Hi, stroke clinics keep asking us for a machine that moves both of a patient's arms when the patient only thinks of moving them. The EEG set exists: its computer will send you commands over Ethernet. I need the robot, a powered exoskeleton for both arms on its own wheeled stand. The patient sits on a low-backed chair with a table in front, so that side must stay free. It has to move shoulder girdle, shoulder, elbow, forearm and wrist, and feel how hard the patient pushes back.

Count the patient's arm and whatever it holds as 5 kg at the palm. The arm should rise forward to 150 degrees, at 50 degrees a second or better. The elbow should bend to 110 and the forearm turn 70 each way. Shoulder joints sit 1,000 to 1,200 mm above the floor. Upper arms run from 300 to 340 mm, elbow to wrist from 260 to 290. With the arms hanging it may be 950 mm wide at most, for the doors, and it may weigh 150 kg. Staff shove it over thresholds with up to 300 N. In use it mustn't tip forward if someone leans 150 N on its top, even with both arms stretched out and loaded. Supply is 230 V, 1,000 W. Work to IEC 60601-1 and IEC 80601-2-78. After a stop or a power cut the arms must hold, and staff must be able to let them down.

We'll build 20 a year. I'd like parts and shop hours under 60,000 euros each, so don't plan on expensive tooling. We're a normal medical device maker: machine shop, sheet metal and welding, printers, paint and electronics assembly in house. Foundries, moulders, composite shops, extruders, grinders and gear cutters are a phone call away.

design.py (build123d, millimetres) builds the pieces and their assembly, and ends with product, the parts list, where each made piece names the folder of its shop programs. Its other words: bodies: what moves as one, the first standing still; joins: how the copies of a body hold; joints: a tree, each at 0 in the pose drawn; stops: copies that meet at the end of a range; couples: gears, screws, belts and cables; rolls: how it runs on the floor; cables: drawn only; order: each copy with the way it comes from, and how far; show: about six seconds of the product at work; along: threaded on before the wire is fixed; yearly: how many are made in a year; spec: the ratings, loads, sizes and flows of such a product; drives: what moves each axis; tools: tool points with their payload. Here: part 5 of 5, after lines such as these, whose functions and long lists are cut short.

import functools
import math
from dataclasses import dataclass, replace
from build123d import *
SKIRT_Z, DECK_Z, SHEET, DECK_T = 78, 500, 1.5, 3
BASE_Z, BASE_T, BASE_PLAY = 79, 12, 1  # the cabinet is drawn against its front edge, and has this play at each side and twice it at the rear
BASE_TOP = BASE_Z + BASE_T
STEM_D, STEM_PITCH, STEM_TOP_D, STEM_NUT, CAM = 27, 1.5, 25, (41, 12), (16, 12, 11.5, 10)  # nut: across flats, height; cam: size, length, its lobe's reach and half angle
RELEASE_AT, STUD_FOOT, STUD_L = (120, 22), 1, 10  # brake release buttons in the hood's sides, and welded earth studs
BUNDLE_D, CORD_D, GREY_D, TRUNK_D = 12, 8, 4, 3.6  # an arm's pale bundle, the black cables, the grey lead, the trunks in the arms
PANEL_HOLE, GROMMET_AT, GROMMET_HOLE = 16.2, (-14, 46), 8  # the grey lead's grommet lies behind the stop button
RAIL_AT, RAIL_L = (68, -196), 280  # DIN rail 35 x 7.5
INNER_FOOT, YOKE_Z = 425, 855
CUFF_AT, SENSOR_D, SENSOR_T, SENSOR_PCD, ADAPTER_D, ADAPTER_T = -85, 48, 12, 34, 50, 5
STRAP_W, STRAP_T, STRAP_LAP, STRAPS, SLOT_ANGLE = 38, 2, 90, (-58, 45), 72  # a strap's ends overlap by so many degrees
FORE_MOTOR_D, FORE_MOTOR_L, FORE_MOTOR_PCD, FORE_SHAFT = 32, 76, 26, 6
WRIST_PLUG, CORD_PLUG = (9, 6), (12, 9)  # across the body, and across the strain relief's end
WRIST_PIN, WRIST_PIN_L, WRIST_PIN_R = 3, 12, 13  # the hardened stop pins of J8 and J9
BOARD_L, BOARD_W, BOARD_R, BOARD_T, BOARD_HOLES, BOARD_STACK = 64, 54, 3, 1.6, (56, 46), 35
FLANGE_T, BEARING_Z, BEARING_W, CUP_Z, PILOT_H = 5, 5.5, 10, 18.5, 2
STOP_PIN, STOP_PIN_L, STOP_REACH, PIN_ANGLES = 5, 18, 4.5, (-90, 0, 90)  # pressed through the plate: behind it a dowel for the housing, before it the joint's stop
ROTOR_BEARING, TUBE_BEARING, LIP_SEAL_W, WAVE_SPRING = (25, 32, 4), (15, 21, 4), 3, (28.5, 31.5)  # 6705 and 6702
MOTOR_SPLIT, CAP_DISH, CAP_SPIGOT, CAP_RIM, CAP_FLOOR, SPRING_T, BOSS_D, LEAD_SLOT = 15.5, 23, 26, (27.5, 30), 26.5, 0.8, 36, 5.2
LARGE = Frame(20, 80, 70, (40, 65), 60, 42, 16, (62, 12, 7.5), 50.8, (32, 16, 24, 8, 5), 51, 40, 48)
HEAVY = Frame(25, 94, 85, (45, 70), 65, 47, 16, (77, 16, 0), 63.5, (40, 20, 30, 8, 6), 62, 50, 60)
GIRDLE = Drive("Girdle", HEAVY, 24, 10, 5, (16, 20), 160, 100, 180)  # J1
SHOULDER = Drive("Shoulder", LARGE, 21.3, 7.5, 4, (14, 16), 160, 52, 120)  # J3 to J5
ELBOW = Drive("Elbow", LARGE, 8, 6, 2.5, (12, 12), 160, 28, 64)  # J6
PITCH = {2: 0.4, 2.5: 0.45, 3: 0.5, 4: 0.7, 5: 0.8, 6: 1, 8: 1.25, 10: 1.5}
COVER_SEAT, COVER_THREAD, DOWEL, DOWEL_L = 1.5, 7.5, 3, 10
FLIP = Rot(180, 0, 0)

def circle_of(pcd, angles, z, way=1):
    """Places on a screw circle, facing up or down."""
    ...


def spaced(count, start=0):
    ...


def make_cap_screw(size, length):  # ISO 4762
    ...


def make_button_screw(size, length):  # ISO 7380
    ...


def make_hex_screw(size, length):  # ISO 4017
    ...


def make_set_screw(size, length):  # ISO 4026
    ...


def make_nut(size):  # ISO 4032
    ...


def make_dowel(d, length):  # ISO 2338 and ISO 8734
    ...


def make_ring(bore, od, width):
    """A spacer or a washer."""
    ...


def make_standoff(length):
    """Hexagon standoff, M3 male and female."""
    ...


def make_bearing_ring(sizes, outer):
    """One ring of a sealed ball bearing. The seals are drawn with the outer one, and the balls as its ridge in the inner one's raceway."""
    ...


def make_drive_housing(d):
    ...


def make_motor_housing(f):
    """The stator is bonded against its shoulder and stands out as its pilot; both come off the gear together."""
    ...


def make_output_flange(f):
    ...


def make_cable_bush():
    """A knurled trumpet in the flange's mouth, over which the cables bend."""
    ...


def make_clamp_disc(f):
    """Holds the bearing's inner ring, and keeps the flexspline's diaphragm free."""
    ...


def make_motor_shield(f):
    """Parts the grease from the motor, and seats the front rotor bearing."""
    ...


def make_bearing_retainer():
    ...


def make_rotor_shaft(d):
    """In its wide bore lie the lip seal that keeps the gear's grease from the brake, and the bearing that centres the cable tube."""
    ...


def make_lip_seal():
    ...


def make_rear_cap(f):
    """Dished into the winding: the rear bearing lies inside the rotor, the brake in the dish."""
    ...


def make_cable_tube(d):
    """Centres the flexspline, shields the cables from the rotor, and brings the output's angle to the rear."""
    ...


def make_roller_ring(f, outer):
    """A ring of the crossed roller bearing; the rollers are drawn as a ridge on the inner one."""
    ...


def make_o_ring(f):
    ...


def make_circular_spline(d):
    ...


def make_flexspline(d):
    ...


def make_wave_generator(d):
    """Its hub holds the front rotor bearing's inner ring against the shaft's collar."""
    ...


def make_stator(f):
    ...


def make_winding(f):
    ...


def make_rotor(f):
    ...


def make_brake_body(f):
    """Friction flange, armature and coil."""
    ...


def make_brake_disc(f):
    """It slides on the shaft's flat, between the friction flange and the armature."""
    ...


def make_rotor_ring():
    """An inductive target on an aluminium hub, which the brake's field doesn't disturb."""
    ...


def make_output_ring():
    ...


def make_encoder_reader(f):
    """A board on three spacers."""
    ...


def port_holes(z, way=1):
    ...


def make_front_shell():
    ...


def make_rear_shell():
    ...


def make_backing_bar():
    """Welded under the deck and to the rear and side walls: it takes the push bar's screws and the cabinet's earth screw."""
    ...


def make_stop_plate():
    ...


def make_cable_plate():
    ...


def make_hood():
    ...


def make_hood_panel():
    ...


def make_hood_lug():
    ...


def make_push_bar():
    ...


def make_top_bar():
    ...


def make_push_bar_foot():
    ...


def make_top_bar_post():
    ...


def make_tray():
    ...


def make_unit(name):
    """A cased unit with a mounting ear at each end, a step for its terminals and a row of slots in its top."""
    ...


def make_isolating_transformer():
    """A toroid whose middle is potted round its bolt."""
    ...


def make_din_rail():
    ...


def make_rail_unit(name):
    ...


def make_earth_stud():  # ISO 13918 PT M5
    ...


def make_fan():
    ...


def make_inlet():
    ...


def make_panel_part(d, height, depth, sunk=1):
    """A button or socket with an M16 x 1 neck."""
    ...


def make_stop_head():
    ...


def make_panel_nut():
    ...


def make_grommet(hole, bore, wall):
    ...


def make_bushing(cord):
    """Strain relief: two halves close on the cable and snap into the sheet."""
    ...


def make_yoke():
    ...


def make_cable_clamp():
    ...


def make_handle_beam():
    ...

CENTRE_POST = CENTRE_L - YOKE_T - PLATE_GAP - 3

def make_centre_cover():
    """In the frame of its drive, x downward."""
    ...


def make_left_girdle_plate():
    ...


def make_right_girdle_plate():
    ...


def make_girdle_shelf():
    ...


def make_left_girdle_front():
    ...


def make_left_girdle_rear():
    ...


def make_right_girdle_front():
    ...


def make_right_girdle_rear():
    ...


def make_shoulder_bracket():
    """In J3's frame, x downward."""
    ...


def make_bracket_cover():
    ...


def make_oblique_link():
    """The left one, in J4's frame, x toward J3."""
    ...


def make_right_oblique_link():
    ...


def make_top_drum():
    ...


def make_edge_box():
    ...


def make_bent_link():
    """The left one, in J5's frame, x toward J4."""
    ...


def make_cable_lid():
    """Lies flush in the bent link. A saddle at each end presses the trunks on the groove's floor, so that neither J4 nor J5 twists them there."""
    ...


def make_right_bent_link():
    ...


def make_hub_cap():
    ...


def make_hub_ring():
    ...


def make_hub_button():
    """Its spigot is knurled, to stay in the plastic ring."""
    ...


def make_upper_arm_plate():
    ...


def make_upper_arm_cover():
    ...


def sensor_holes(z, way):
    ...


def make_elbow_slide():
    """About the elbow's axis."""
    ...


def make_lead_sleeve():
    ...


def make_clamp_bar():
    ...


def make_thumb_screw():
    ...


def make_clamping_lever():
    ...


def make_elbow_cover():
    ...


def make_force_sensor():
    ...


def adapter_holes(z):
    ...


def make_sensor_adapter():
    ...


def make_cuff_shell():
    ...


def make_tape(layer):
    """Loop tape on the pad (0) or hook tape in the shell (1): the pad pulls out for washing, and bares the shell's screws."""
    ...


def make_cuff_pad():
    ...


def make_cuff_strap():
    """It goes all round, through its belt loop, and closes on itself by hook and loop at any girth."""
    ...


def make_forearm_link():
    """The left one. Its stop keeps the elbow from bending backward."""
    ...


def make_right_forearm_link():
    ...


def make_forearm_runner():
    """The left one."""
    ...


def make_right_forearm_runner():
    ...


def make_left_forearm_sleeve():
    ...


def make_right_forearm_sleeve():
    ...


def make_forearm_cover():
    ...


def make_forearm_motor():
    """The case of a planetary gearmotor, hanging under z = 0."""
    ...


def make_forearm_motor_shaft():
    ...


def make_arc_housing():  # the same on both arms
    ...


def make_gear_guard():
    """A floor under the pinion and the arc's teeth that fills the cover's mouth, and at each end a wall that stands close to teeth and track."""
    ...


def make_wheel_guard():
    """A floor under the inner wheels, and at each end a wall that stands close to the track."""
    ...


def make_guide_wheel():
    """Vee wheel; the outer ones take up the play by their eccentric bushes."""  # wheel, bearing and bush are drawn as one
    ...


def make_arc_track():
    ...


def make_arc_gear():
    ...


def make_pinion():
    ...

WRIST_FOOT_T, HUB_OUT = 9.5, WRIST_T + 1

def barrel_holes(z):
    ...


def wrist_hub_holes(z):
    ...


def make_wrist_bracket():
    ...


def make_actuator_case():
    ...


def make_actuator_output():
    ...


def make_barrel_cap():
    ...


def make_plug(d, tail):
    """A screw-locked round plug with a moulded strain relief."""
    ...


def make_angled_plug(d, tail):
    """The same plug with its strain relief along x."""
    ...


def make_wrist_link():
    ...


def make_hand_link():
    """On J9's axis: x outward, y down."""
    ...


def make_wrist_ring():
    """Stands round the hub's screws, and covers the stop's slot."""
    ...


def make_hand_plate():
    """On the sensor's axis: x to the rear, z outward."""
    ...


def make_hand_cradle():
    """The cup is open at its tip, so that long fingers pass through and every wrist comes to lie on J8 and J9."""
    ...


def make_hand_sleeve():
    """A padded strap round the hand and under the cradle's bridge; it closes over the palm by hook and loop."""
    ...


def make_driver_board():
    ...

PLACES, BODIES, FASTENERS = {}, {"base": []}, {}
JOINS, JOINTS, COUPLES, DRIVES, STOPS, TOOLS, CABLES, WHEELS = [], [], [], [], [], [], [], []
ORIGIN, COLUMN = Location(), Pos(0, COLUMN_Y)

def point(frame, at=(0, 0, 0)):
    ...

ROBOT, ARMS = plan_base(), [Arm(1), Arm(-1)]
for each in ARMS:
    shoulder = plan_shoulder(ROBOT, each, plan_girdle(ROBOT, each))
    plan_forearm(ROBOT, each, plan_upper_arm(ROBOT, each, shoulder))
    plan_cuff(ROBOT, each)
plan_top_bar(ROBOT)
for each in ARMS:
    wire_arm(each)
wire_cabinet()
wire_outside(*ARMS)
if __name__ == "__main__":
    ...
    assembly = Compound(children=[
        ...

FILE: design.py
        *[place * make_front_shell() for place in PLACES["Front shell"]],  # Front shell
        *[place * make_rear_shell() for place in PLACES["Rear shell"]],  # Rear shell
        *[place * make_backing_bar() for place in PLACES["Backing bar"]],  # Backing bar
        *[place * make_hood_lug() for place in PLACES["Hood lug"]],  # Hood lug
        *[place * make_push_bar() for place in PLACES["Push bar"]],  # Push bar
        *[place * make_push_bar_foot() for place in PLACES["Push bar foot"]],  # Push bar foot
        *[place * make_fan() for place in PLACES["Fan"]],  # Fan
        *[place * make_inlet() for place in PLACES["Mains inlet"]],  # Mains inlet
        *[place * make_panel_part(20, 6, 22) for place in PLACES["Data socket"]],  # Data socket
        *[place * make_panel_nut() for place in PLACES["Panel nut"]],  # Panel nut
        *[place * make_stop_plate() for place in PLACES["Stop plate"]],  # Stop plate
        *[place * make_earth_stud() for place in PLACES["Earth stud"]],  # Earth stud
        *[place * make_panel_part(22, 18, 30) for place in PLACES["Stop button"]],  # Stop button
        *[place * make_stop_head() for place in PLACES["Stop button head"]],  # Stop button head
        *[place * make_panel_part(21, 3, 28) for place in PLACES["Lift button"]],  # Lift button
        *[place * make_grommet(GROMMET_HOLE, 5, SHEET) for place in PLACES["Small grommet"]],  # Small grommet
        *[place * make_cable_plate() for place in PLACES["Cable plate"]],  # Cable plate
        *[place * make_bushing(BUNDLE_D) for place in PLACES["Bundle bushing"]],  # Bundle bushing
        *[place * make_bushing(CORD_D) for place in PLACES["Cord bushing"]],  # Cord bushing
        *[place * make_tray() for place in PLACES["Tray"]],  # Tray
        *[place * make_unit("Motor supply") for place in PLACES["Motor supply"]],  # Motor supply
        *[place * make_unit("Logic supply") for place in PLACES["Logic supply"]],  # Logic supply
        *[place * make_unit("Computer") for place in PLACES["Computer"]],  # Computer
        *[place * make_unit("Zone monitor") for place in PLACES["Zone monitor"]],  # Zone monitor
        *[place * make_unit("Braking module") for place in PLACES["Braking module"]],  # Braking module
        *[place * make_unit("Backup battery") for place in PLACES["Backup battery"]],  # Backup battery
        *[place * make_isolating_transformer() for place in PLACES["Isolating transformer"]],  # Isolating transformer
        *[place * make_din_rail() for place in PLACES["DIN rail"]],  # DIN rail
        *[place * make_rail_unit("Safety relay") for place in PLACES["Safety relay"]],  # Safety relay
        *[place * make_rail_unit("Contactor") for place in PLACES["Contactor"]],  # Contactor
        *[place * make_rail_unit("Lift driver") for place in PLACES["Lift driver"]],  # Lift driver
        *[place * make_rail_unit("Terminal block") for place in PLACES["Terminal block"]],  # Terminal block
        *[place * make_hood() for place in PLACES["Hood"]],  # Hood
        *[place * make_hood_panel() for place in PLACES["Hood panel"]],  # Hood panel
        *[place * make_panel_part(24, 6, 28, 4) for place in PLACES["Release button"]],  # Release button
        *[place * make_yoke() for place in PLACES["Yoke"]],  # Yoke
        *[place * make_handle_beam() for place in PLACES["Handle beam"]],  # Handle beam
        *[place * make_cable_clamp() for place in PLACES["Cable clamp"]],  # Cable clamp
        *[place * make_output_flange(HEAVY) for place in PLACES["Heavy output flange"]],  # Heavy output flange
        *[place * make_dowel(DOWEL, DOWEL_L) for place in PLACES["Dowel"]],  # Dowel
        *[place * make_cable_bush() for place in PLACES["Cable bush"]],  # Cable bush
        *[place * make_o_ring(HEAVY) for place in PLACES["Heavy O-ring"]],  # Heavy O-ring
        *[place * make_cable_tube(GIRDLE) for place in PLACES["Girdle cable tube"]],  # Girdle cable tube
        *[place * make_roller_ring(HEAVY, outer=False) for place in PLACES["Heavy roller bearing inner ring"]],  # Heavy roller bearing inner ring
        *[place * make_roller_ring(HEAVY, outer=True) for place in PLACES["Heavy roller bearing outer ring"]],  # Heavy roller bearing outer ring

        *[place * make_clamp_disc(HEAVY) for place in PLACES["Heavy clamp disc"]],  # Heavy clamp disc
        *[place * make_drive_housing(GIRDLE) for place in PLACES["Girdle drive housing"]],  # Girdle drive housing
        *[place * make_flexspline(GIRDLE) for place in PLACES["Girdle flexspline"]],  # Girdle flexspline
        *[place * make_circular_spline(GIRDLE) for place in PLACES["Girdle circular spline"]],  # Girdle circular spline
        *[place * make_rotor_shaft(GIRDLE) for place in PLACES["Girdle rotor shaft"]],  # Girdle rotor shaft
        *[place * make_bearing_ring(TUBE_BEARING, outer=False) for place in PLACES["Tube bearing inner ring"]],  # Tube bearing inner ring
        *[place * make_bearing_ring(TUBE_BEARING, outer=True) for place in PLACES["Tube bearing outer ring"]],  # Tube bearing outer ring
        *[place * make_lip_seal() for place in PLACES["Lip seal"]],  # Lip seal
        *[place * make_rotor(HEAVY) for place in PLACES["Heavy rotor"]],  # Heavy rotor
        *[place * make_bearing_ring(ROTOR_BEARING, outer=False) for place in PLACES["Rotor bearing inner ring"]],  # Rotor bearing inner ring
        *[place * make_bearing_ring(ROTOR_BEARING, outer=True) for place in PLACES["Rotor bearing outer ring"]],  # Rotor bearing outer ring
        *[place * make_motor_shield(HEAVY) for place in PLACES["Heavy motor shield"]],  # Heavy motor shield
        *[place * make_bearing_retainer() for place in PLACES["Bearing retainer"]],  # Bearing retainer
        *[place * make_wave_generator(GIRDLE) for place in PLACES["Girdle wave generator"]],  # Girdle wave generator
        *[place * make_motor_housing(HEAVY) for place in PLACES["Heavy motor housing"]],  # Heavy motor housing
        *[place * make_stator(HEAVY) for place in PLACES["Heavy stator"]],  # Heavy stator
        *[place * make_winding(HEAVY) for place in PLACES["Heavy winding"]],  # Heavy winding
        *[place * make_ring(*WAVE_SPRING, SPRING_T) for place in PLACES["Wave spring"]],  # Wave spring
        *[place * make_rear_cap(HEAVY) for place in PLACES["Heavy rear cap"]],  # Heavy rear cap
        *[place * make_brake_body(HEAVY) for place in PLACES["Heavy brake"]],  # Heavy brake
        *[place * make_brake_disc(HEAVY) for place in PLACES["Heavy brake disc"]],  # Heavy brake disc
        *[place * make_rotor_ring() for place in PLACES["Rotor encoder ring"]],  # Rotor encoder ring
        *[place * make_output_ring() for place in PLACES["Output encoder ring"]],  # Output encoder ring
        *[place * make_encoder_reader(HEAVY) for place in PLACES["Heavy encoder reader"]],  # Heavy encoder reader
        *[place * make_dowel(STOP_PIN, STOP_PIN_L) for place in PLACES["Stop pin"]],  # Stop pin
        *[place * make_driver_board() for place in PLACES["Driver board"]],  # Driver board
        *[place * make_standoff(BOARD_STACK) for place in PLACES["Board standoff"]],  # Board standoff
        *[place * make_standoff(CENTRE_POST) for place in PLACES["Cover post"]],  # Cover post
        *[place * make_centre_cover() for place in PLACES["Centre cover"]],  # Centre cover
        *[place * make_left_girdle_plate() for place in PLACES["Left girdle plate"]],  # Left girdle plate
        *[place * make_girdle_shelf() for place in PLACES["Girdle shelf"]],  # Girdle shelf
        *[place * make_output_flange(LARGE) for place in PLACES["Large output flange"]],  # Large output flange
        *[place * make_o_ring(LARGE) for place in PLACES["Large O-ring"]],  # Large O-ring
        *[place * make_cable_tube(ELBOW) for place in PLACES["Elbow cable tube"]],  # Elbow cable tube
        *[place * make_roller_ring(LARGE, outer=False) for place in PLACES["Large roller bearing inner ring"]],  # Large roller bearing inner ring
        *[place * make_roller_ring(LARGE, outer=True) for place in PLACES["Large roller bearing outer ring"]],  # Large roller bearing outer ring
        *[place * make_clamp_disc(LARGE) for place in PLACES["Large clamp disc"]],  # Large clamp disc
        *[place * make_drive_housing(ELBOW) for place in PLACES["Elbow drive housing"]],  # Elbow drive housing
        *[place * make_flexspline(ELBOW) for place in PLACES["Elbow flexspline"]],  # Elbow flexspline
        *[place * make_circular_spline(ELBOW) for place in PLACES["Elbow circular spline"]],  # Elbow circular spline
        *[place * make_rotor_shaft(ELBOW) for place in PLACES["Elbow rotor shaft"]],  # Elbow rotor shaft
        *[place * make_rotor(LARGE) for place in PLACES["Large rotor"]],  # Large rotor
        *[place * make_motor_shield(LARGE) for place in PLACES["Large motor shield"]],  # Large motor shield
        *[place * make_wave_generator(ELBOW) for place in PLACES["Elbow wave generator"]],  # Elbow wave generator
        *[place * make_motor_housing(LARGE) for place in PLACES["Large motor housing"]],  # Large motor housing
        *[place * make_stator(LARGE) for place in PLACES["Large stator"]],  # Large stator
        *[place * make_winding(LARGE) for place in PLACES["Large winding"]],  # Large winding
        *[place * make_rear_cap(LARGE) for place in PLACES["Large rear cap"]],  # Large rear cap
        *[place * make_brake_body(LARGE) for place in PLACES["Large brake"]],  # Large brake
        *[place * make_brake_disc(LARGE) for place in PLACES["Large brake disc"]],  # Large brake disc
        *[place * make_encoder_reader(LARGE) for place in PLACES["Large encoder reader"]],  # Large encoder reader
        *[place * make_left_girdle_front() for place in PLACES["Left girdle front"]],  # Left girdle front
        *[place * make_left_girdle_rear() for place in PLACES["Left girdle rear"]],  # Left girdle rear
        *[place * make_shoulder_bracket() for place in PLACES["Shoulder bracket"]],  # Shoulder bracket
        *[place * make_cable_tube(SHOULDER) for place in PLACES["Shoulder cable tube"]],  # Shoulder cable tube
        *[place * make_drive_housing(SHOULDER) for place in PLACES["Shoulder drive housing"]],  # Shoulder drive housing
        *[place * make_flexspline(SHOULDER) for place in PLACES["Shoulder flexspline"]],  # Shoulder flexspline
        *[place * make_circular_spline(SHOULDER) for place in PLACES["Shoulder circular spline"]],  # Shoulder circular spline
        *[place * make_rotor_shaft(SHOULDER) for place in PLACES["Shoulder rotor shaft"]],  # Shoulder rotor shaft
        *[place * make_wave_generator(SHOULDER) for place in PLACES["Shoulder wave generator"]],  # Shoulder wave generator
        *[place * make_bracket_cover() for place in PLACES["Bracket cover"]],  # Bracket cover
        *[place * make_oblique_link() for place in PLACES["Oblique link"]],  # Oblique link
        *[place * make_top_drum() for place in PLACES["Top drum"]],  # Top drum
        *[place * make_edge_box() for place in PLACES["Edge box"]],  # Edge box
        *[place * make_hub_ring() for place in PLACES["Hub ring"]],  # Hub ring
        *[place * make_hub_button() for place in PLACES["Hub button"]],  # Hub button
        *[place * make_bent_link() for place in PLACES["Bent link"]],  # Bent link
        *[place * make_hub_cap() for place in PLACES["Hub cap"]],  # Hub cap
        *[place * make_elbow_slide() for place in PLACES["Elbow slide"]],  # Elbow slide
        *[place * make_lead_sleeve() for place in PLACES["Lead sleeve"]],  # Lead sleeve
        *[place * make_force_sensor() for place in PLACES["Cuff sensor"]],  # Cuff sensor
        *[place * make_sensor_adapter() for place in PLACES["Sensor adapter"]],  # Sensor adapter
        *[place * make_upper_arm_plate() for place in PLACES["Upper arm plate"]],  # Upper arm plate
        *[place * make_clamp_bar() for place in PLACES["Clamp bar"]],  # Clamp bar
        *[place * make_thumb_screw() for place in PLACES["Thumb screw"]],  # Thumb screw
        *[place * make_elbow_cover() for place in PLACES["Elbow cover"]],  # Elbow cover
        *[place * make_upper_arm_cover() for place in PLACES["Upper arm cover"]],  # Upper arm cover
        *[place * make_cable_lid() for place in PLACES["Cable lid"]],  # Cable lid
        *[place * make_arc_housing() for place in PLACES["Arc housing"]],  # Arc housing
        *[place * make_forearm_runner() for place in PLACES["Forearm runner"]],  # Forearm runner
        *[place * make_forearm_motor() for place in PLACES["Forearm motor"]],  # Forearm motor
        *[place * make_forearm_motor_shaft() for place in PLACES["Forearm motor shaft"]],  # Forearm motor shaft
        *[place * make_guide_wheel() for place in PLACES["Guide wheel"]],  # Guide wheel
        *[place * make_arc_track() for place in PLACES["Arc track"]],  # Arc track
        *[place * make_arc_gear() for place in PLACES["Arc gear"]],  # Arc gear
        *[place * make_pinion() for place in PLACES["Pinion"]],  # Pinion
        *[place * make_gear_guard() for place in PLACES["Gear guard"]],  # Gear guard
        *[place * make_wheel_guard() for place in PLACES["Wheel guard"]],  # Wheel guard
        *[place * make_forearm_cover() for place in PLACES["Forearm cover"]],  # Forearm cover
        *[place * make_wrist_bracket() for place in PLACES["Wrist bracket"]],  # Wrist bracket
        *[place * make_dowel(WRIST_PIN, WRIST_PIN_L) for place in PLACES["Wrist stop pin"]],  # Wrist stop pin
        *[place * make_actuator_case() for place in PLACES["Wrist actuator"]],  # Wrist actuator
        *[place * make_actuator_output() for place in PLACES["Wrist actuator output"]],  # Wrist actuator output
        *[place * make_angled_plug(*WRIST_PLUG) for place in PLACES["Angled wrist plug"]],  # Angled wrist plug
        *[place * make_plug(*WRIST_PLUG) for place in PLACES["Wrist plug"]],  # Wrist plug
        *[place * make_barrel_cap() for place in PLACES["Barrel cap"]],  # Barrel cap
        *[place * make_wrist_link() for place in PLACES["Wrist link"]],  # Wrist link
        *[place * make_plug(*CORD_PLUG) for place in PLACES["Cord plug"]],  # Cord plug
        *[place * make_hand_link() for place in PLACES["Hand link"]],  # Hand link
        *[place * make_wrist_ring() for place in PLACES["Wrist ring"]],  # Wrist ring
        *[place * make_hand_plate() for place in PLACES["Hand plate"]],  # Hand plate
        *[place * make_force_sensor() for place in PLACES["Hand sensor"]],  # Hand sensor
        *[place * make_hand_cradle() for place in PLACES["Hand cradle"]],  # Hand cradle
        *[place * make_hand_sleeve() for place in PLACES["Hand sleeve"]],  # Hand sleeve
        *[place * make_forearm_link() for place in PLACES["Forearm link"]],  # Forearm link
        *[place * make_left_forearm_sleeve() for place in PLACES["Left forearm sleeve"]],  # Left forearm sleeve
        *[place * make_cuff_shell() for place in PLACES["Cuff shell"]],  # Cuff shell
        *[place * make_tape(0) for place in PLACES["Loop tape"]],  # Loop tape
        *[place * make_tape(1) for place in PLACES["Hook tape"]],  # Hook tape
        *[place * make_cuff_pad() for place in PLACES["Cuff pad"]],  # Cuff pad
        *[place * make_cuff_strap() for place in PLACES["Cuff strap"]],  # Cuff strap
        *[place * make_right_girdle_plate() for place in PLACES["Right girdle plate"]],  # Right girdle plate
        *[place * make_right_girdle_front() for place in PLACES["Right girdle front"]],  # Right girdle front
        *[place * make_right_girdle_rear() for place in PLACES["Right girdle rear"]],  # Right girdle rear
        *[place * make_right_oblique_link() for place in PLACES["Right oblique link"]],  # Right oblique link
        *[place * make_right_bent_link() for place in PLACES["Right bent link"]],  # Right bent link
        *[place * make_clamping_lever() for place in PLACES["Clamping lever"]],  # Clamping lever
        *[place * make_right_forearm_runner() for place in PLACES["Right forearm runner"]],  # Right forearm runner
        *[place * make_right_forearm_link() for place in PLACES["Right forearm link"]],  # Right forearm link
        *[place * make_right_forearm_sleeve() for place in PLACES["Right forearm sleeve"]],  # Right forearm sleeve
        *[place * make_top_bar() for place in PLACES["Top bar"]],  # Top bar
        *[place * make_top_bar_post() for place in PLACES["Top bar post"]],  # Top bar post
        *[place * make_button_screw(3, 8) for place in PLACES["Button screw M3x8"]],  # Button screw M3x8
        *[place * make_button_screw(4, 12) for place in PLACES["Button screw M4x12"]],  # Button screw M4x12
        *[place * make_button_screw(4, 30) for place in PLACES["Button screw M4x30"]],  # Button screw M4x30
        *[place * make_button_screw(5, 16) for place in PLACES["Button screw M5x16"]],  # Button screw M5x16
        *[place * make_cap_screw(2, 4) for place in PLACES["Cap screw M2x4"]],  # Cap screw M2x4
        *[place * make_cap_screw(2.5, 10) for place in PLACES["Cap screw M2.5x10"]],  # Cap screw M2.5x10
        *[place * make_cap_screw(2.5, 12) for place in PLACES["Cap screw M2.5x12"]],  # Cap screw M2.5x12
        *[place * make_cap_screw(2.5, 20) for place in PLACES["Cap screw M2.5x20"]],  # Cap screw M2.5x20
        *[place * make_cap_screw(3, 8) for place in PLACES["Cap screw M3x8"]],  # Cap screw M3x8
        *[place * make_cap_screw(3, 10) for place in PLACES["Cap screw M3x10"]],  # Cap screw M3x10
        *[place * make_cap_screw(3, 12) for place in PLACES["Cap screw M3x12"]],  # Cap screw M3x12
        *[place * make_cap_screw(3, 14) for place in PLACES["Cap screw M3x14"]],  # Cap screw M3x14
        *[place * make_cap_screw(3, 16) for place in PLACES["Cap screw M3x16"]],  # Cap screw M3x16
        *[place * make_cap_screw(3, 20) for place in PLACES["Cap screw M3x20"]],  # Cap screw M3x20
        *[place * make_cap_screw(3, 25) for place in PLACES["Cap screw M3x25"]],  # Cap screw M3x25
        *[place * make_cap_screw(3, 30) for place in PLACES["Cap screw M3x30"]],  # Cap screw M3x30
        *[place * make_cap_screw(4, 6) for place in PLACES["Cap screw M4x6"]],  # Cap screw M4x6
        *[place * make_cap_screw(4, 12) for place in PLACES["Cap screw M4x12"]],  # Cap screw M4x12
        *[place * make_cap_screw(4, 16) for place in PLACES["Cap screw M4x16"]],  # Cap screw M4x16
        *[place * make_cap_screw(4, 25) for place in PLACES["Cap screw M4x25"]],  # Cap screw M4x25
        *[place * make_cap_screw(5, 6) for place in PLACES["Cap screw M5x6"]],  # Cap screw M5x6
        *[place * make_cap_screw(5, 12) for place in PLACES["Cap screw M5x12"]],  # Cap screw M5x12
        *[place * make_cap_screw(5, 14) for place in PLACES["Cap screw M5x14"]],  # Cap screw M5x14
        *[place * make_cap_screw(5, 25) for place in PLACES["Cap screw M5x25"]],  # Cap screw M5x25
        *[place * make_cap_screw(6, 16) for place in PLACES["Cap screw M6x16"]],  # Cap screw M6x16
        *[place * make_cap_screw(8, 25) for place in PLACES["Cap screw M8x25"]],  # Cap screw M8x25
        *[place * make_cap_screw(8, 30) for place in PLACES["Cap screw M8x30"]],  # Cap screw M8x30
        *[place * make_cap_screw(8, 70) for place in PLACES["Cap screw M8x70"]],  # Cap screw M8x70
        *[place * make_cap_screw(8, 90) for place in PLACES["Cap screw M8x90"]],  # Cap screw M8x90
        *[place * make_button_screw(3, 8) for place in PLACES["Cover screw M3x8"]],  # Cover screw M3x8
        *[place * make_button_screw(4, 12) for place in PLACES["Cover screw M4x12"]],  # Cover screw M4x12
        *[place * make_hex_screw(6, 20) for place in PLACES["Hex screw M6x20"]],  # Hex screw M6x20
        *[place * make_nut(3) for place in PLACES["Nut M3"]],  # Nut M3
        *[place * make_nut(4) for place in PLACES["Nut M4"]],  # Nut M4
        *[place * make_nut(5) for place in PLACES["Nut M5"]],  # Nut M5
        *[place * make_nut(8) for place in PLACES["Nut M8"]],  # Nut M8
        *[place * make_set_screw(3, 6) for place in PLACES["Set screw M3x6"]],  # Set screw M3x6
        *[place * make_set_screw(4, 6) for place in PLACES["Set screw M4x6"]],  # Set screw M4x6
        *[place * make_set_screw(6, 12) for place in PLACES["Set screw M6x12"]],  # Set screw M6x12
    ])

# ================================================================ product
AL, AL7, STEEL, PA12 = "aluminium 6061-T6", "aluminium 7075-T6", "mild steel S235", "PA12"
WHITE, GREY, LIGHT_GREY, BLACK = "#f0f0ee paint", "#8e8f90 paint", "#c9cacd paint", "#18191b plastic"
SILVER, TITANIUM, CLOTH = "anodised aluminium", "#a5a4a0 anodised aluminium", "black fabric"


def made(material, finish, *names, **more):
    return {name: {"folder": name.lower().replace(" ", "_"), "material": material, "finish": finish, **more} for name in names}


def bought(name, sold_as, material, finish, grams, threads=None, **more):
    return {name: {"bought": sold_as, "material": material, "finish": finish, "grams": grams, **({"threads": threads} if threads else {}), **more}}


def threads(places, size, depth, male=False, pitch=None):
    return [{"male": male, "d": size, "pitch": pitch or PITCH[size], "from": point(p), "to": point(p, (0, 0, -depth))} for p in places]


def drive_pieces(d, shape, rating, spline, cup, generator):
    gear = f"strain wave gear set, {shape}, size {d.frame.size}, {d.ratio}:1, {rating}, hollow D bore"
    return {**made(AL, SILVER, d.name + " drive housing", d.name + " cable tube"), **made(AL7, "aluminium", d.name + " rotor shaft"),
            **bought(d.name + " circular spline", gear, "cast iron", "blackened steel", spline), **bought(d.name + " flexspline", gear, "alloy steel 42CrMo4", "steel", cup),
            **bought(d.name + " wave generator", gear, "bearing steel 100Cr6", "steel", generator)}


def bearing(name, sold_as, inner, outer):
    return {**bought(name + " inner ring", sold_as, "bearing steel 100Cr6", "steel", inner), **bought(name + " outer ring", sold_as, "bearing steel 100Cr6", "steel", outer)}


def frame_pieces(size, f, torque, per_amp, inner, outer, stator, winding, rotor, brake, lining):
    motor, holding = f"frameless brushless motor {f.seat}x10, 48 V, {torque} N m, wound for {per_amp} N m/A", f"thin spring-applied brake {f.brake} mm, 24 V 6 W, {torque} N m"
    return {**made(AL7, SILVER, size + " output flange", size + " clamp disc"), **made(AL, SILVER, size + " motor shield", size + " motor housing", size + " rear cap"),
            size + " O-ring": {"bought": f"ORING {f.flange - 2}x1.5"}, **bearing(size + " roller bearing", f"crossed roller bearing {f.bearing[0]}x{f.bearing[1]}x{BEARING_W}, sealed on both sides", inner, outer),
            **bought(size + " stator", motor, "electrical steel M270-35A", "steel", stator), **bought(size + " winding", motor, "copper", "copper", winding), **bought(size + " rotor", motor, "steel C45", "nickel", rotor),
            **bought(size + " brake", holding, "steel C45", "zinc steel", brake), **bought(size + " brake disc", holding, "steel C45", "blackened steel", lining),
            **bought(size + " encoder reader", f"dual inductive absolute encoder reader {f.brake} mm, 3.3 V, 17 bit", "FR4", "green plastic", 7)}


def both(moves):
    return {arm(name): value for arm in ARMS for name, value in moves.items()}


CASTOR = "swivel castor 60 mm with polyurethane tread and central brake for wheel and swivel, detent cam for an 11 mm hexagon, stem M27x1.5, 80 kg"
ACTUATOR = "servo actuator 40 mm with flat motor, strain wave gear 100:1, brake with its own release input, absolute encoder, RS-485 driver and plugs for 6 A, 24 V 25 W, 6 N m"
FORE_MOTOR = "planetary gear motor 32 mm with brake and its own release input, multi-turn absolute encoder and RS-485 driver, 24 V 15 W, 60 rpm, 1.5 N m"
LIFT = "medical lifting column, linear actuator with self-locking screw, limit switches and absolute position sensor, stroke 260 mm, 24 V 100 W, 2000 N, 400 N m"
STOP, TAPE = "emergency stop button 16 mm, 2 NC, 24 V 1 A", "hook and loop tape 20 mm"
NECK, SENSOR_THREADS = threads([ORIGIN], 16, 12, True, 1), threads(sensor_holes(0, -1) + adapter_holes(SENSOR_T), 3, 7.5)

product = {
    "name": "Bilateral upper-limb rehabilitation exoskeleton",
    "yearly": 20,
    "pieces": {
        **made(STEEL, GREY, "Base plate", "Ballast", "Push bar", "Push bar foot"),
        **made("steel DC01", WHITE, "Front shell", "Rear shell", "Deck", "Stop plate", "Cable plate", "Hood", "Hood panel"),
        **made(STEEL, WHITE, "Hood lug", "Backing bar"),
        **made("aluminium 5052-H32", "aluminium", "Tray"),
        **made(STEEL, LIGHT_GREY, "Top bar"),
        **made("free-cutting steel 11SMnPb30", "zinc steel", "Lock rod"),
        **made(AL, LIGHT_GREY, "Top bar post", "Handle beam"),
        **made("acetal (POM)", "white plastic", "Cable bush"),
        **made("brass C360", "brass", "Pinion"),
        **made("acetal (POM)", BLACK, "Hub cap", "Hub ring"),
        **made(AL, WHITE, "Yoke", "Arc housing"),
        **made(AL, TITANIUM, "Left girdle plate", "Right girdle plate", "Girdle shelf"),
        **made(AL7, TITANIUM, "Shoulder bracket", "Oblique link", "Right oblique link", "Bent link", "Right bent link"),
        **made(AL, SILVER, "Elbow slide", "Forearm link", "Right forearm link", "Forearm runner", "Right forearm runner", "Sensor adapter", "Hub button", "Wrist bracket", "Barrel cap", "Wrist link", "Hand link", "Wrist ring", "Hand plate"),
        **made(AL7, SILVER, "Upper arm plate", "Arc gear"),
        **made("bearing steel 100Cr6", "steel", "Arc track"),
        **made("stainless steel 304", "stainless steel", "Clamp bar", "Bearing retainer"),
        **made(PA12, WHITE, "Centre cover", "Left girdle front", "Left girdle rear", "Right girdle front", "Right girdle rear", "Bracket cover", "Top drum", "Upper arm cover", "Elbow cover",
               "Left forearm sleeve", "Right forearm sleeve", "Forearm cover", "Gear guard", "Wheel guard"),
        **made(PA12, BLACK, "Cable clamp", "Edge box", "Cable lid"),
        **made(PA12, "#18191b paint", "Cuff shell", "Hand cradle"),
        **made("foam", "#141416 foam", "Cuff pad"),
        **made("FR4", "green plastic", "Driver board"),
        **drive_pieces(GIRDLE, "high-torque cup", "87 N m at 2000 rpm, 118 N m at 800 rpm", 170, 90, 160), **drive_pieces(SHOULDER, "high-torque cup", "52 N m", 130, 56, 84),
        **drive_pieces(ELBOW, "short cup", "28 N m at 2000 rpm, 34 N m at 800 rpm", 82, 33, 65),
        **frame_pieces("Large", LARGE, 0.75, 0.16, 67, 93, 89, 103, 72, 90, 12), **frame_pieces("Heavy", HEAVY, 1.1, 0.24, 73, 100, 150, 150, 98, 160, 20),
        **bearing("Rotor bearing", "sealed ball bearing 6705, 25x32x4", 2.7, 4.3), **bearing("Tube bearing", "sealed ball bearing 6702, 15x21x4", 1.4, 2.2),
        **bought("Lip seal", "rotary shaft seal 15x21x3, one lip without spring, FKM", "rubber FKM", "black rubber", 0.9),
        "Dowel": {"bought": f"ISO2338 {DOWEL}x{DOWEL_L}"},
        **bought("Stop pin", f"hardened dowel pin {STOP_PIN} m6 x {STOP_PIN_L}, steel, ISO 8734", "hardened steel, 60 HRC", "ground steel", 2.8),
        **bought("Wrist stop pin", f"hardened dowel pin {WRIST_PIN} m6 x {WRIST_PIN_L}, steel, ISO 8734", "hardened steel, 60 HRC", "ground steel", 0.67),
        **bought("Wave spring", "wave spring washer 31.5x28.5, free height 1.6", "spring steel", "steel", 0.5),
        **bought("Rotor encoder ring", "inductive encoder target ring 37x18 on a hub, bore H6", AL, "aluminium", 5),
        **bought("Output encoder ring", "inductive encoder target ring 27x14.5 on a hub, bore H6", AL, "aluminium", 1.3),
        **bought("Board standoff", f"hexagon standoff M3x{BOARD_STACK}, male and female", "brass C360", "brass", 6.5, threads([ORIGIN], 3, 6, True) + threads([Pos(0, 0, BOARD_STACK)], 3, 8)),
        **bought("Cover post", f"hexagon standoff M3x{CENTRE_POST:g}, male and female", "brass C360", "brass", 17, threads([ORIGIN], 3, 6, True) + threads([Pos(0, 0, CENTRE_POST)], 3, 8)),
        **bought("Castor head", CASTOR, STEEL, LIGHT_GREY, 240, threads([Pos(0, 0, BASE_T - 2) * FLIP], STEM_D, STEM_NUT[1] + 3, True, STEM_PITCH)), **bought("Castor cam", CASTOR, "steel C45", "steel", 10),
        **bought("Castor fork", CASTOR, "zinc", LIGHT_GREY, 180), **bought("Castor wheel", CASTOR, "TPU", BLACK, 75),
        **bought("Castor nut", "thin hexagon nut M27x1.5, DIN 936", STEEL, "zinc steel", 80, threads([Pos(0, 0, STEM_NUT[1])], STEM_D, STEM_NUT[1], pitch=STEM_PITCH)),
        **bought("Lock pedal", "rocker pedal for central castor brakes, 11 mm hexagon", "PA6-GF30", "#55565a plastic", 85),
        **bought("Outer tube", LIFT, "aluminium 6063-T6", GREY, 5800, threads(port_holes(BASE_TOP, -1), 8, 20)), **bought("Inner tube", LIFT, "aluminium 6063-T6", GREY, 3000, threads(port_holes(YOKE_Z), 8, 26)),
        **bought("Collar", LIFT, "acetal (POM)", "#8e8f90 plastic", 32),
        **bought("Earth stud", f"weld stud M5 x {STUD_L}, ISO 13918 PT, steel 4.8, copper plated", STEEL, "copper plated steel", 1.4, threads([Pos(0, 0, STUD_FOOT) * FLIP], 5, STUD_L - STUD_FOOT, True)),
        **bought("Tray spacer", "spacer sleeve 10x5.3x10", AL, "aluminium", 1.5), **bought("Earth lug", "ring terminal M5", "copper", "tin", 1),
        **bought("Motor supply", "enclosed power supply 230 V to 48 V 600 W, medical, with mounting feet", "aluminium 5052-H32", "aluminium", 1300),
        **bought("Logic supply", "enclosed power supply 230 V to 24 V 350 W, medical, with mounting feet", "aluminium 5052-H32", "aluminium", 760),
        **bought("Computer", "fanless industrial computer 24 V 40 W with RS-485 and Ethernet", AL, "dark grey paint", 1600),
        **bought("Zone monitor", "two-channel safety controller 24 V 5 W with RS-485, watchdog input and two safe outputs, with mounting feet", "PA6", "yellow plastic", 300),
        **bought("Braking module", "shunt regulator 52 V with resistor 100 W", AL, "aluminium", 500),
        **bought("Backup battery", "sealed lead battery 24 V 5 Ah with charger and fuse, in a case with mounting feet", "steel DC01", "dark grey paint", 4200),
        **bought("Isolating transformer", "toroidal isolating transformer 230 V 1000 VA with thermal cut-out and inrush limiter, medical", "electrical steel M270-35A", BLACK, 7200),
        **bought("DIN rail", f"DIN rail 35x7.5x{RAIL_L}", "galvanised steel DX51D", "zinc steel", 100),
        **bought("Safety relay", "safety relay 24 V, two channels, with feedback loop", "PA6", "yellow plastic", 190), **bought("Contactor", "contactor, two poles, mirror contact and auxiliary NC contact, 60 V DC 25 A, coil 24 V", "PA6", "grey plastic", 480),
        **bought("Lift driver", "DC motor driver 24 V 10 A with RS-485", "PA6", "grey plastic", 150),
        **bought("Terminal block", "distribution terminal block, 32 A, with a fuse for each rail of each cable: 8 A on 48 V, 4 A on an arm's and 5 A on a wrist's switched 24 V, 2.5 A on release, 1 A on logic", "PA6", "grey plastic", 90),
        **bought("Fan", "fan 120x25 with closed corners, 24 V 4 W", "PBT-GF30", BLACK, 170),
        **bought("Mains inlet", "IEC C14 inlet with switch and fuse, 250 V 10 A", "PA6", BLACK, 40),
        **bought("Data socket", "circular connector 16 mm, 8 poles, Ethernet", "brass C360", "nickel", 20, NECK),
        **bought("Lift button", "push button 16 mm, 24 V 1 A", "stainless steel 304", "#55565a paint", 18, NECK),
        **bought("Release button", "guarded push button 16 mm, 24 V 5 A", "stainless steel 304", "yellow plastic", 24, NECK),
        **bought("Stop button", STOP, "stainless steel 304", "stainless steel", 35, NECK), **bought("Stop button head", STOP, "PC", "#c0182e plastic", 6),
        **bought("Panel nut", "panel nut M16x1", "brass C360", "nickel", 2.5, threads([Pos(0, 0, 3)], 16, 3, pitch=1)),
        **bought("Small grommet", "rubber grommet for an 8 mm hole, 8 x 5, 1.5 mm panel", "rubber", "black rubber", 0.3),
        **bought("Lead sleeve", "slit cable protection sleeve 8x3.2x14.5", "rubber", "black rubber", 0.7),
        **bought("Bundle bushing", "snap-in cord grip for 1.5 mm sheet, cable 12", "PA6", BLACK, 3.2),
        **bought("Cord bushing", "snap-in cord grip for 1.5 mm sheet, cable 8", "PA6", BLACK, 2.1),
        **bought("Forearm motor", FORE_MOTOR, "steel C45", "black paint", 260, threads(circle_of(FORE_MOTOR_PCD, spaced(4, 45), 0), 3, 7.5)), **bought("Forearm motor shaft", FORE_MOTOR, "steel C45", "steel", 8),
        **bought("Guide wheel", "vee guide wheel size 0 with sealed ball bearing and eccentric bush", "bearing steel 100Cr6", "steel", 5),
        **bought("Wrist actuator", ACTUATOR, AL, SILVER, 190, threads(barrel_holes(0), 2.5, 7)), **bought("Wrist actuator output", ACTUATOR, AL7, "steel", 20, threads(wrist_hub_holes(-HUB_OUT), 2.5, 7)),
        **bought("Wrist plug", ACTUATOR, "brass C360", "brass", 8), **bought("Angled wrist plug", ACTUATOR, "brass C360", "brass", 10), **bought("Cord plug", ACTUATOR, "PA6", BLACK, 10),
        **bought("Cuff strap", f"washable hook and loop strap {STRAP_W} x 420", "fabric", CLOTH, 12), **bought("Hand sleeve", "washable padded hook and loop hand strap 42 x 280", "fabric", CLOTH, 12),
        **bought("Loop tape", TAPE, "fabric", CLOTH, 0.6), **bought("Hook tape", TAPE, "fabric", CLOTH, 0.6),
        **bought("Cuff sensor", "six-axis force sensor 48 mm, 300 N, 24 V, RS-485", AL7, "#23808f paint", 65, SENSOR_THREADS),
        **bought("Hand sensor", "six-axis force sensor 48 mm, 150 N, 24 V, RS-485", AL7, "black paint", 65, SENSOR_THREADS),
        **bought("Thumb screw", "thumb screw M6x20 with slim 12 mm head", "stainless steel 304", "stainless steel", 16, threads([ORIGIN], 6, 20, True)),
        **bought("Clamping lever", "flat clamping lever M6x20, 63 mm", "zinc", "black paint", 36, threads([ORIGIN], 6, 20, True)),
        **FASTENERS,
    },
    "bodies": BODIES,
    "joins": JOINS,  # threadlocker goes on the castors' nuts and on all screws of the lock rods, the column and the arms, except the covers' and those that set the arms' lengths and stops
    "joints": JOINTS,
    "stops": STOPS,
    "couples": COUPLES,
    "drives": DRIVES,
    "tools": TOOLS,
    "rolls": {"along": [0, 1, 0], "wheels": WHEELS},
    # Mains, 230 V 5 A: fused and switched inlet, isolating transformer, both supplies. The earth core goes to its screw on the base plate, and green wires go on to the cabinet's and to the studs of
    #   the hood, its end panels and both deck plates.
    # 48 V 12.5 A, motor supply: two contactors in series (the braking module lies behind them), an 8 A fuse for each arm, a pale sleeved bundle to the lower board under the centre cover, and from
    #   board to board by the power trunk. Both have 2 x 0.75 mm2 (FEP, 12 A), crimped straight into Micro-Fit contacts (18 AWG, 8.5 A). J1 to J6 at rated torque and speed draw 9 A together, so the controller
    #   holds an arm to 6 A. Each of the twelve boards (7.5 A peak in a phase, 2.9 to 3.7 A at rated torque) feeds one motor by its motor lead (3 x 0.5 mm2, FEP, 7.5 A), and its 24 V brake and its encoder
    #   reader by its signal lead.
    # 24 V 14.6 A, logic supply, which gives 11.6 A at exercise: computer (1.7 A), fan, safety relay, zone monitor, battery charger and the boards' logic (1.7 A together); through the contactors' second
    #   poles (switched 24 V) the lift driver (4.2 A more, and the arms stand while it runs), the brakes (0.25 A each), each forearm motor (0.6 A) and each wrist actuator (1 A).
    # 24 V release, battery: through the auxiliary NC contacts of the contactors, side by side, so that it is dead while the motors have their supply; then through each arm's release button.
    # The bus (8 x 0.25 mm2, 3 A a core and contact: logic 24 V, switched 24 V and ground twice each, release, RS-485) runs from the terminal block, where computer and zone monitor join it, by the black
    #   cable to the left arm, by the grey lead to the right one, from board to board, and ends at the forearm motor. Switched 24 V: 2.1 A, 2.4 A at the peak, fuse 4 A; release: 1.7 A, fuse 2.5 A.
    # Each wrist has the same rails on its own cord over the deck, with 0.75 mm2 for switched 24 V and ground: 2.1 A, 3.8 A at the peak, fuse 5 A. It is plugged into J9, and the loop (0.5 mm2) takes it on to J8.
    #   A cuff sensor's lead goes to the J6 board, a hand sensor's to J9's third socket. The data socket takes the EEG computer. Every plug of the arms passes the 13 mm bores.
    # The stop button's two contacts, each in series with an output of the zone monitor, open the safety relay, which drops both contactors and watches their mirror contacts: the motors lose their supply,
    #   and the brakes of J1 to J9 close. The monitor reads both encoder rings of J1 to J6 from the bus and works out the pose by itself. It trips when a link comes within 25 mm, plus its stopping way, of
    #   the head and neck as set for the patient, of the other arm or, for a wrist however it is turned, of the cabinet, when the rings disagree or fall silent, and when the computer's watchdog line stops, by which the computer can trip it too. It doesn't read the lift's height, so for the wrists monitor and controller both take the cabinet to reach as high beside the arms as it does with the lift right down.
    # After a stop or in a power cut, a release button opens that arm's brakes for as long as it is held, with no processor in the way: on each board the release rail feeds the coil through a diode,
    #   turns on a switch of its own under it, holds the microcontroller in reset and shorts the motor, against whose drag the arm is lowered by hand. At J7 to J9 it reaches only the brakes' release inputs.
    # The lift buttons are inputs of the lift driver. The column's own limit switches end its travel, and its cable brings its position.
    # Each cable is drawn as one sheath for all of its cores, and without the plugs on the boards
    "cables": CABLES,
    "order": ROBOT.steps,
    "show": [
        {"move": {"lift": 40, **both({"flexion": 35, "elbow": 45, "elevation": 5})}, "seconds": 1.2},
        {"move": both({"flexion": 75, "elbow": 95, "elevation": 14, "protraction": -6, "forearm rotation": 50, "wrist flexion": 45}), "seconds": 1.4},
        {"move": both({"flexion": 60, "elbow": 30, "abduction": 40, "rotation": -15, "protraction": -4, "forearm rotation": -40, "wrist flexion": -20, "wrist deviation": 20}), "seconds": 1.5},
        {"move": both({"flexion": 25, "elbow": 40, "abduction": 8, "rotation": 0, "elevation": 0, "protraction": 0, "forearm rotation": 0, "wrist flexion": 0, "wrist deviation": 0}), "seconds": 1.2},
        {"move": {"lift": 0, **both({"flexion": 0, "elbow": 0, "abduction": 0})}, "seconds": 0.9},
    ],
    "spec": {"grams": 144000, "volts": 230, "watts": 1000},
}
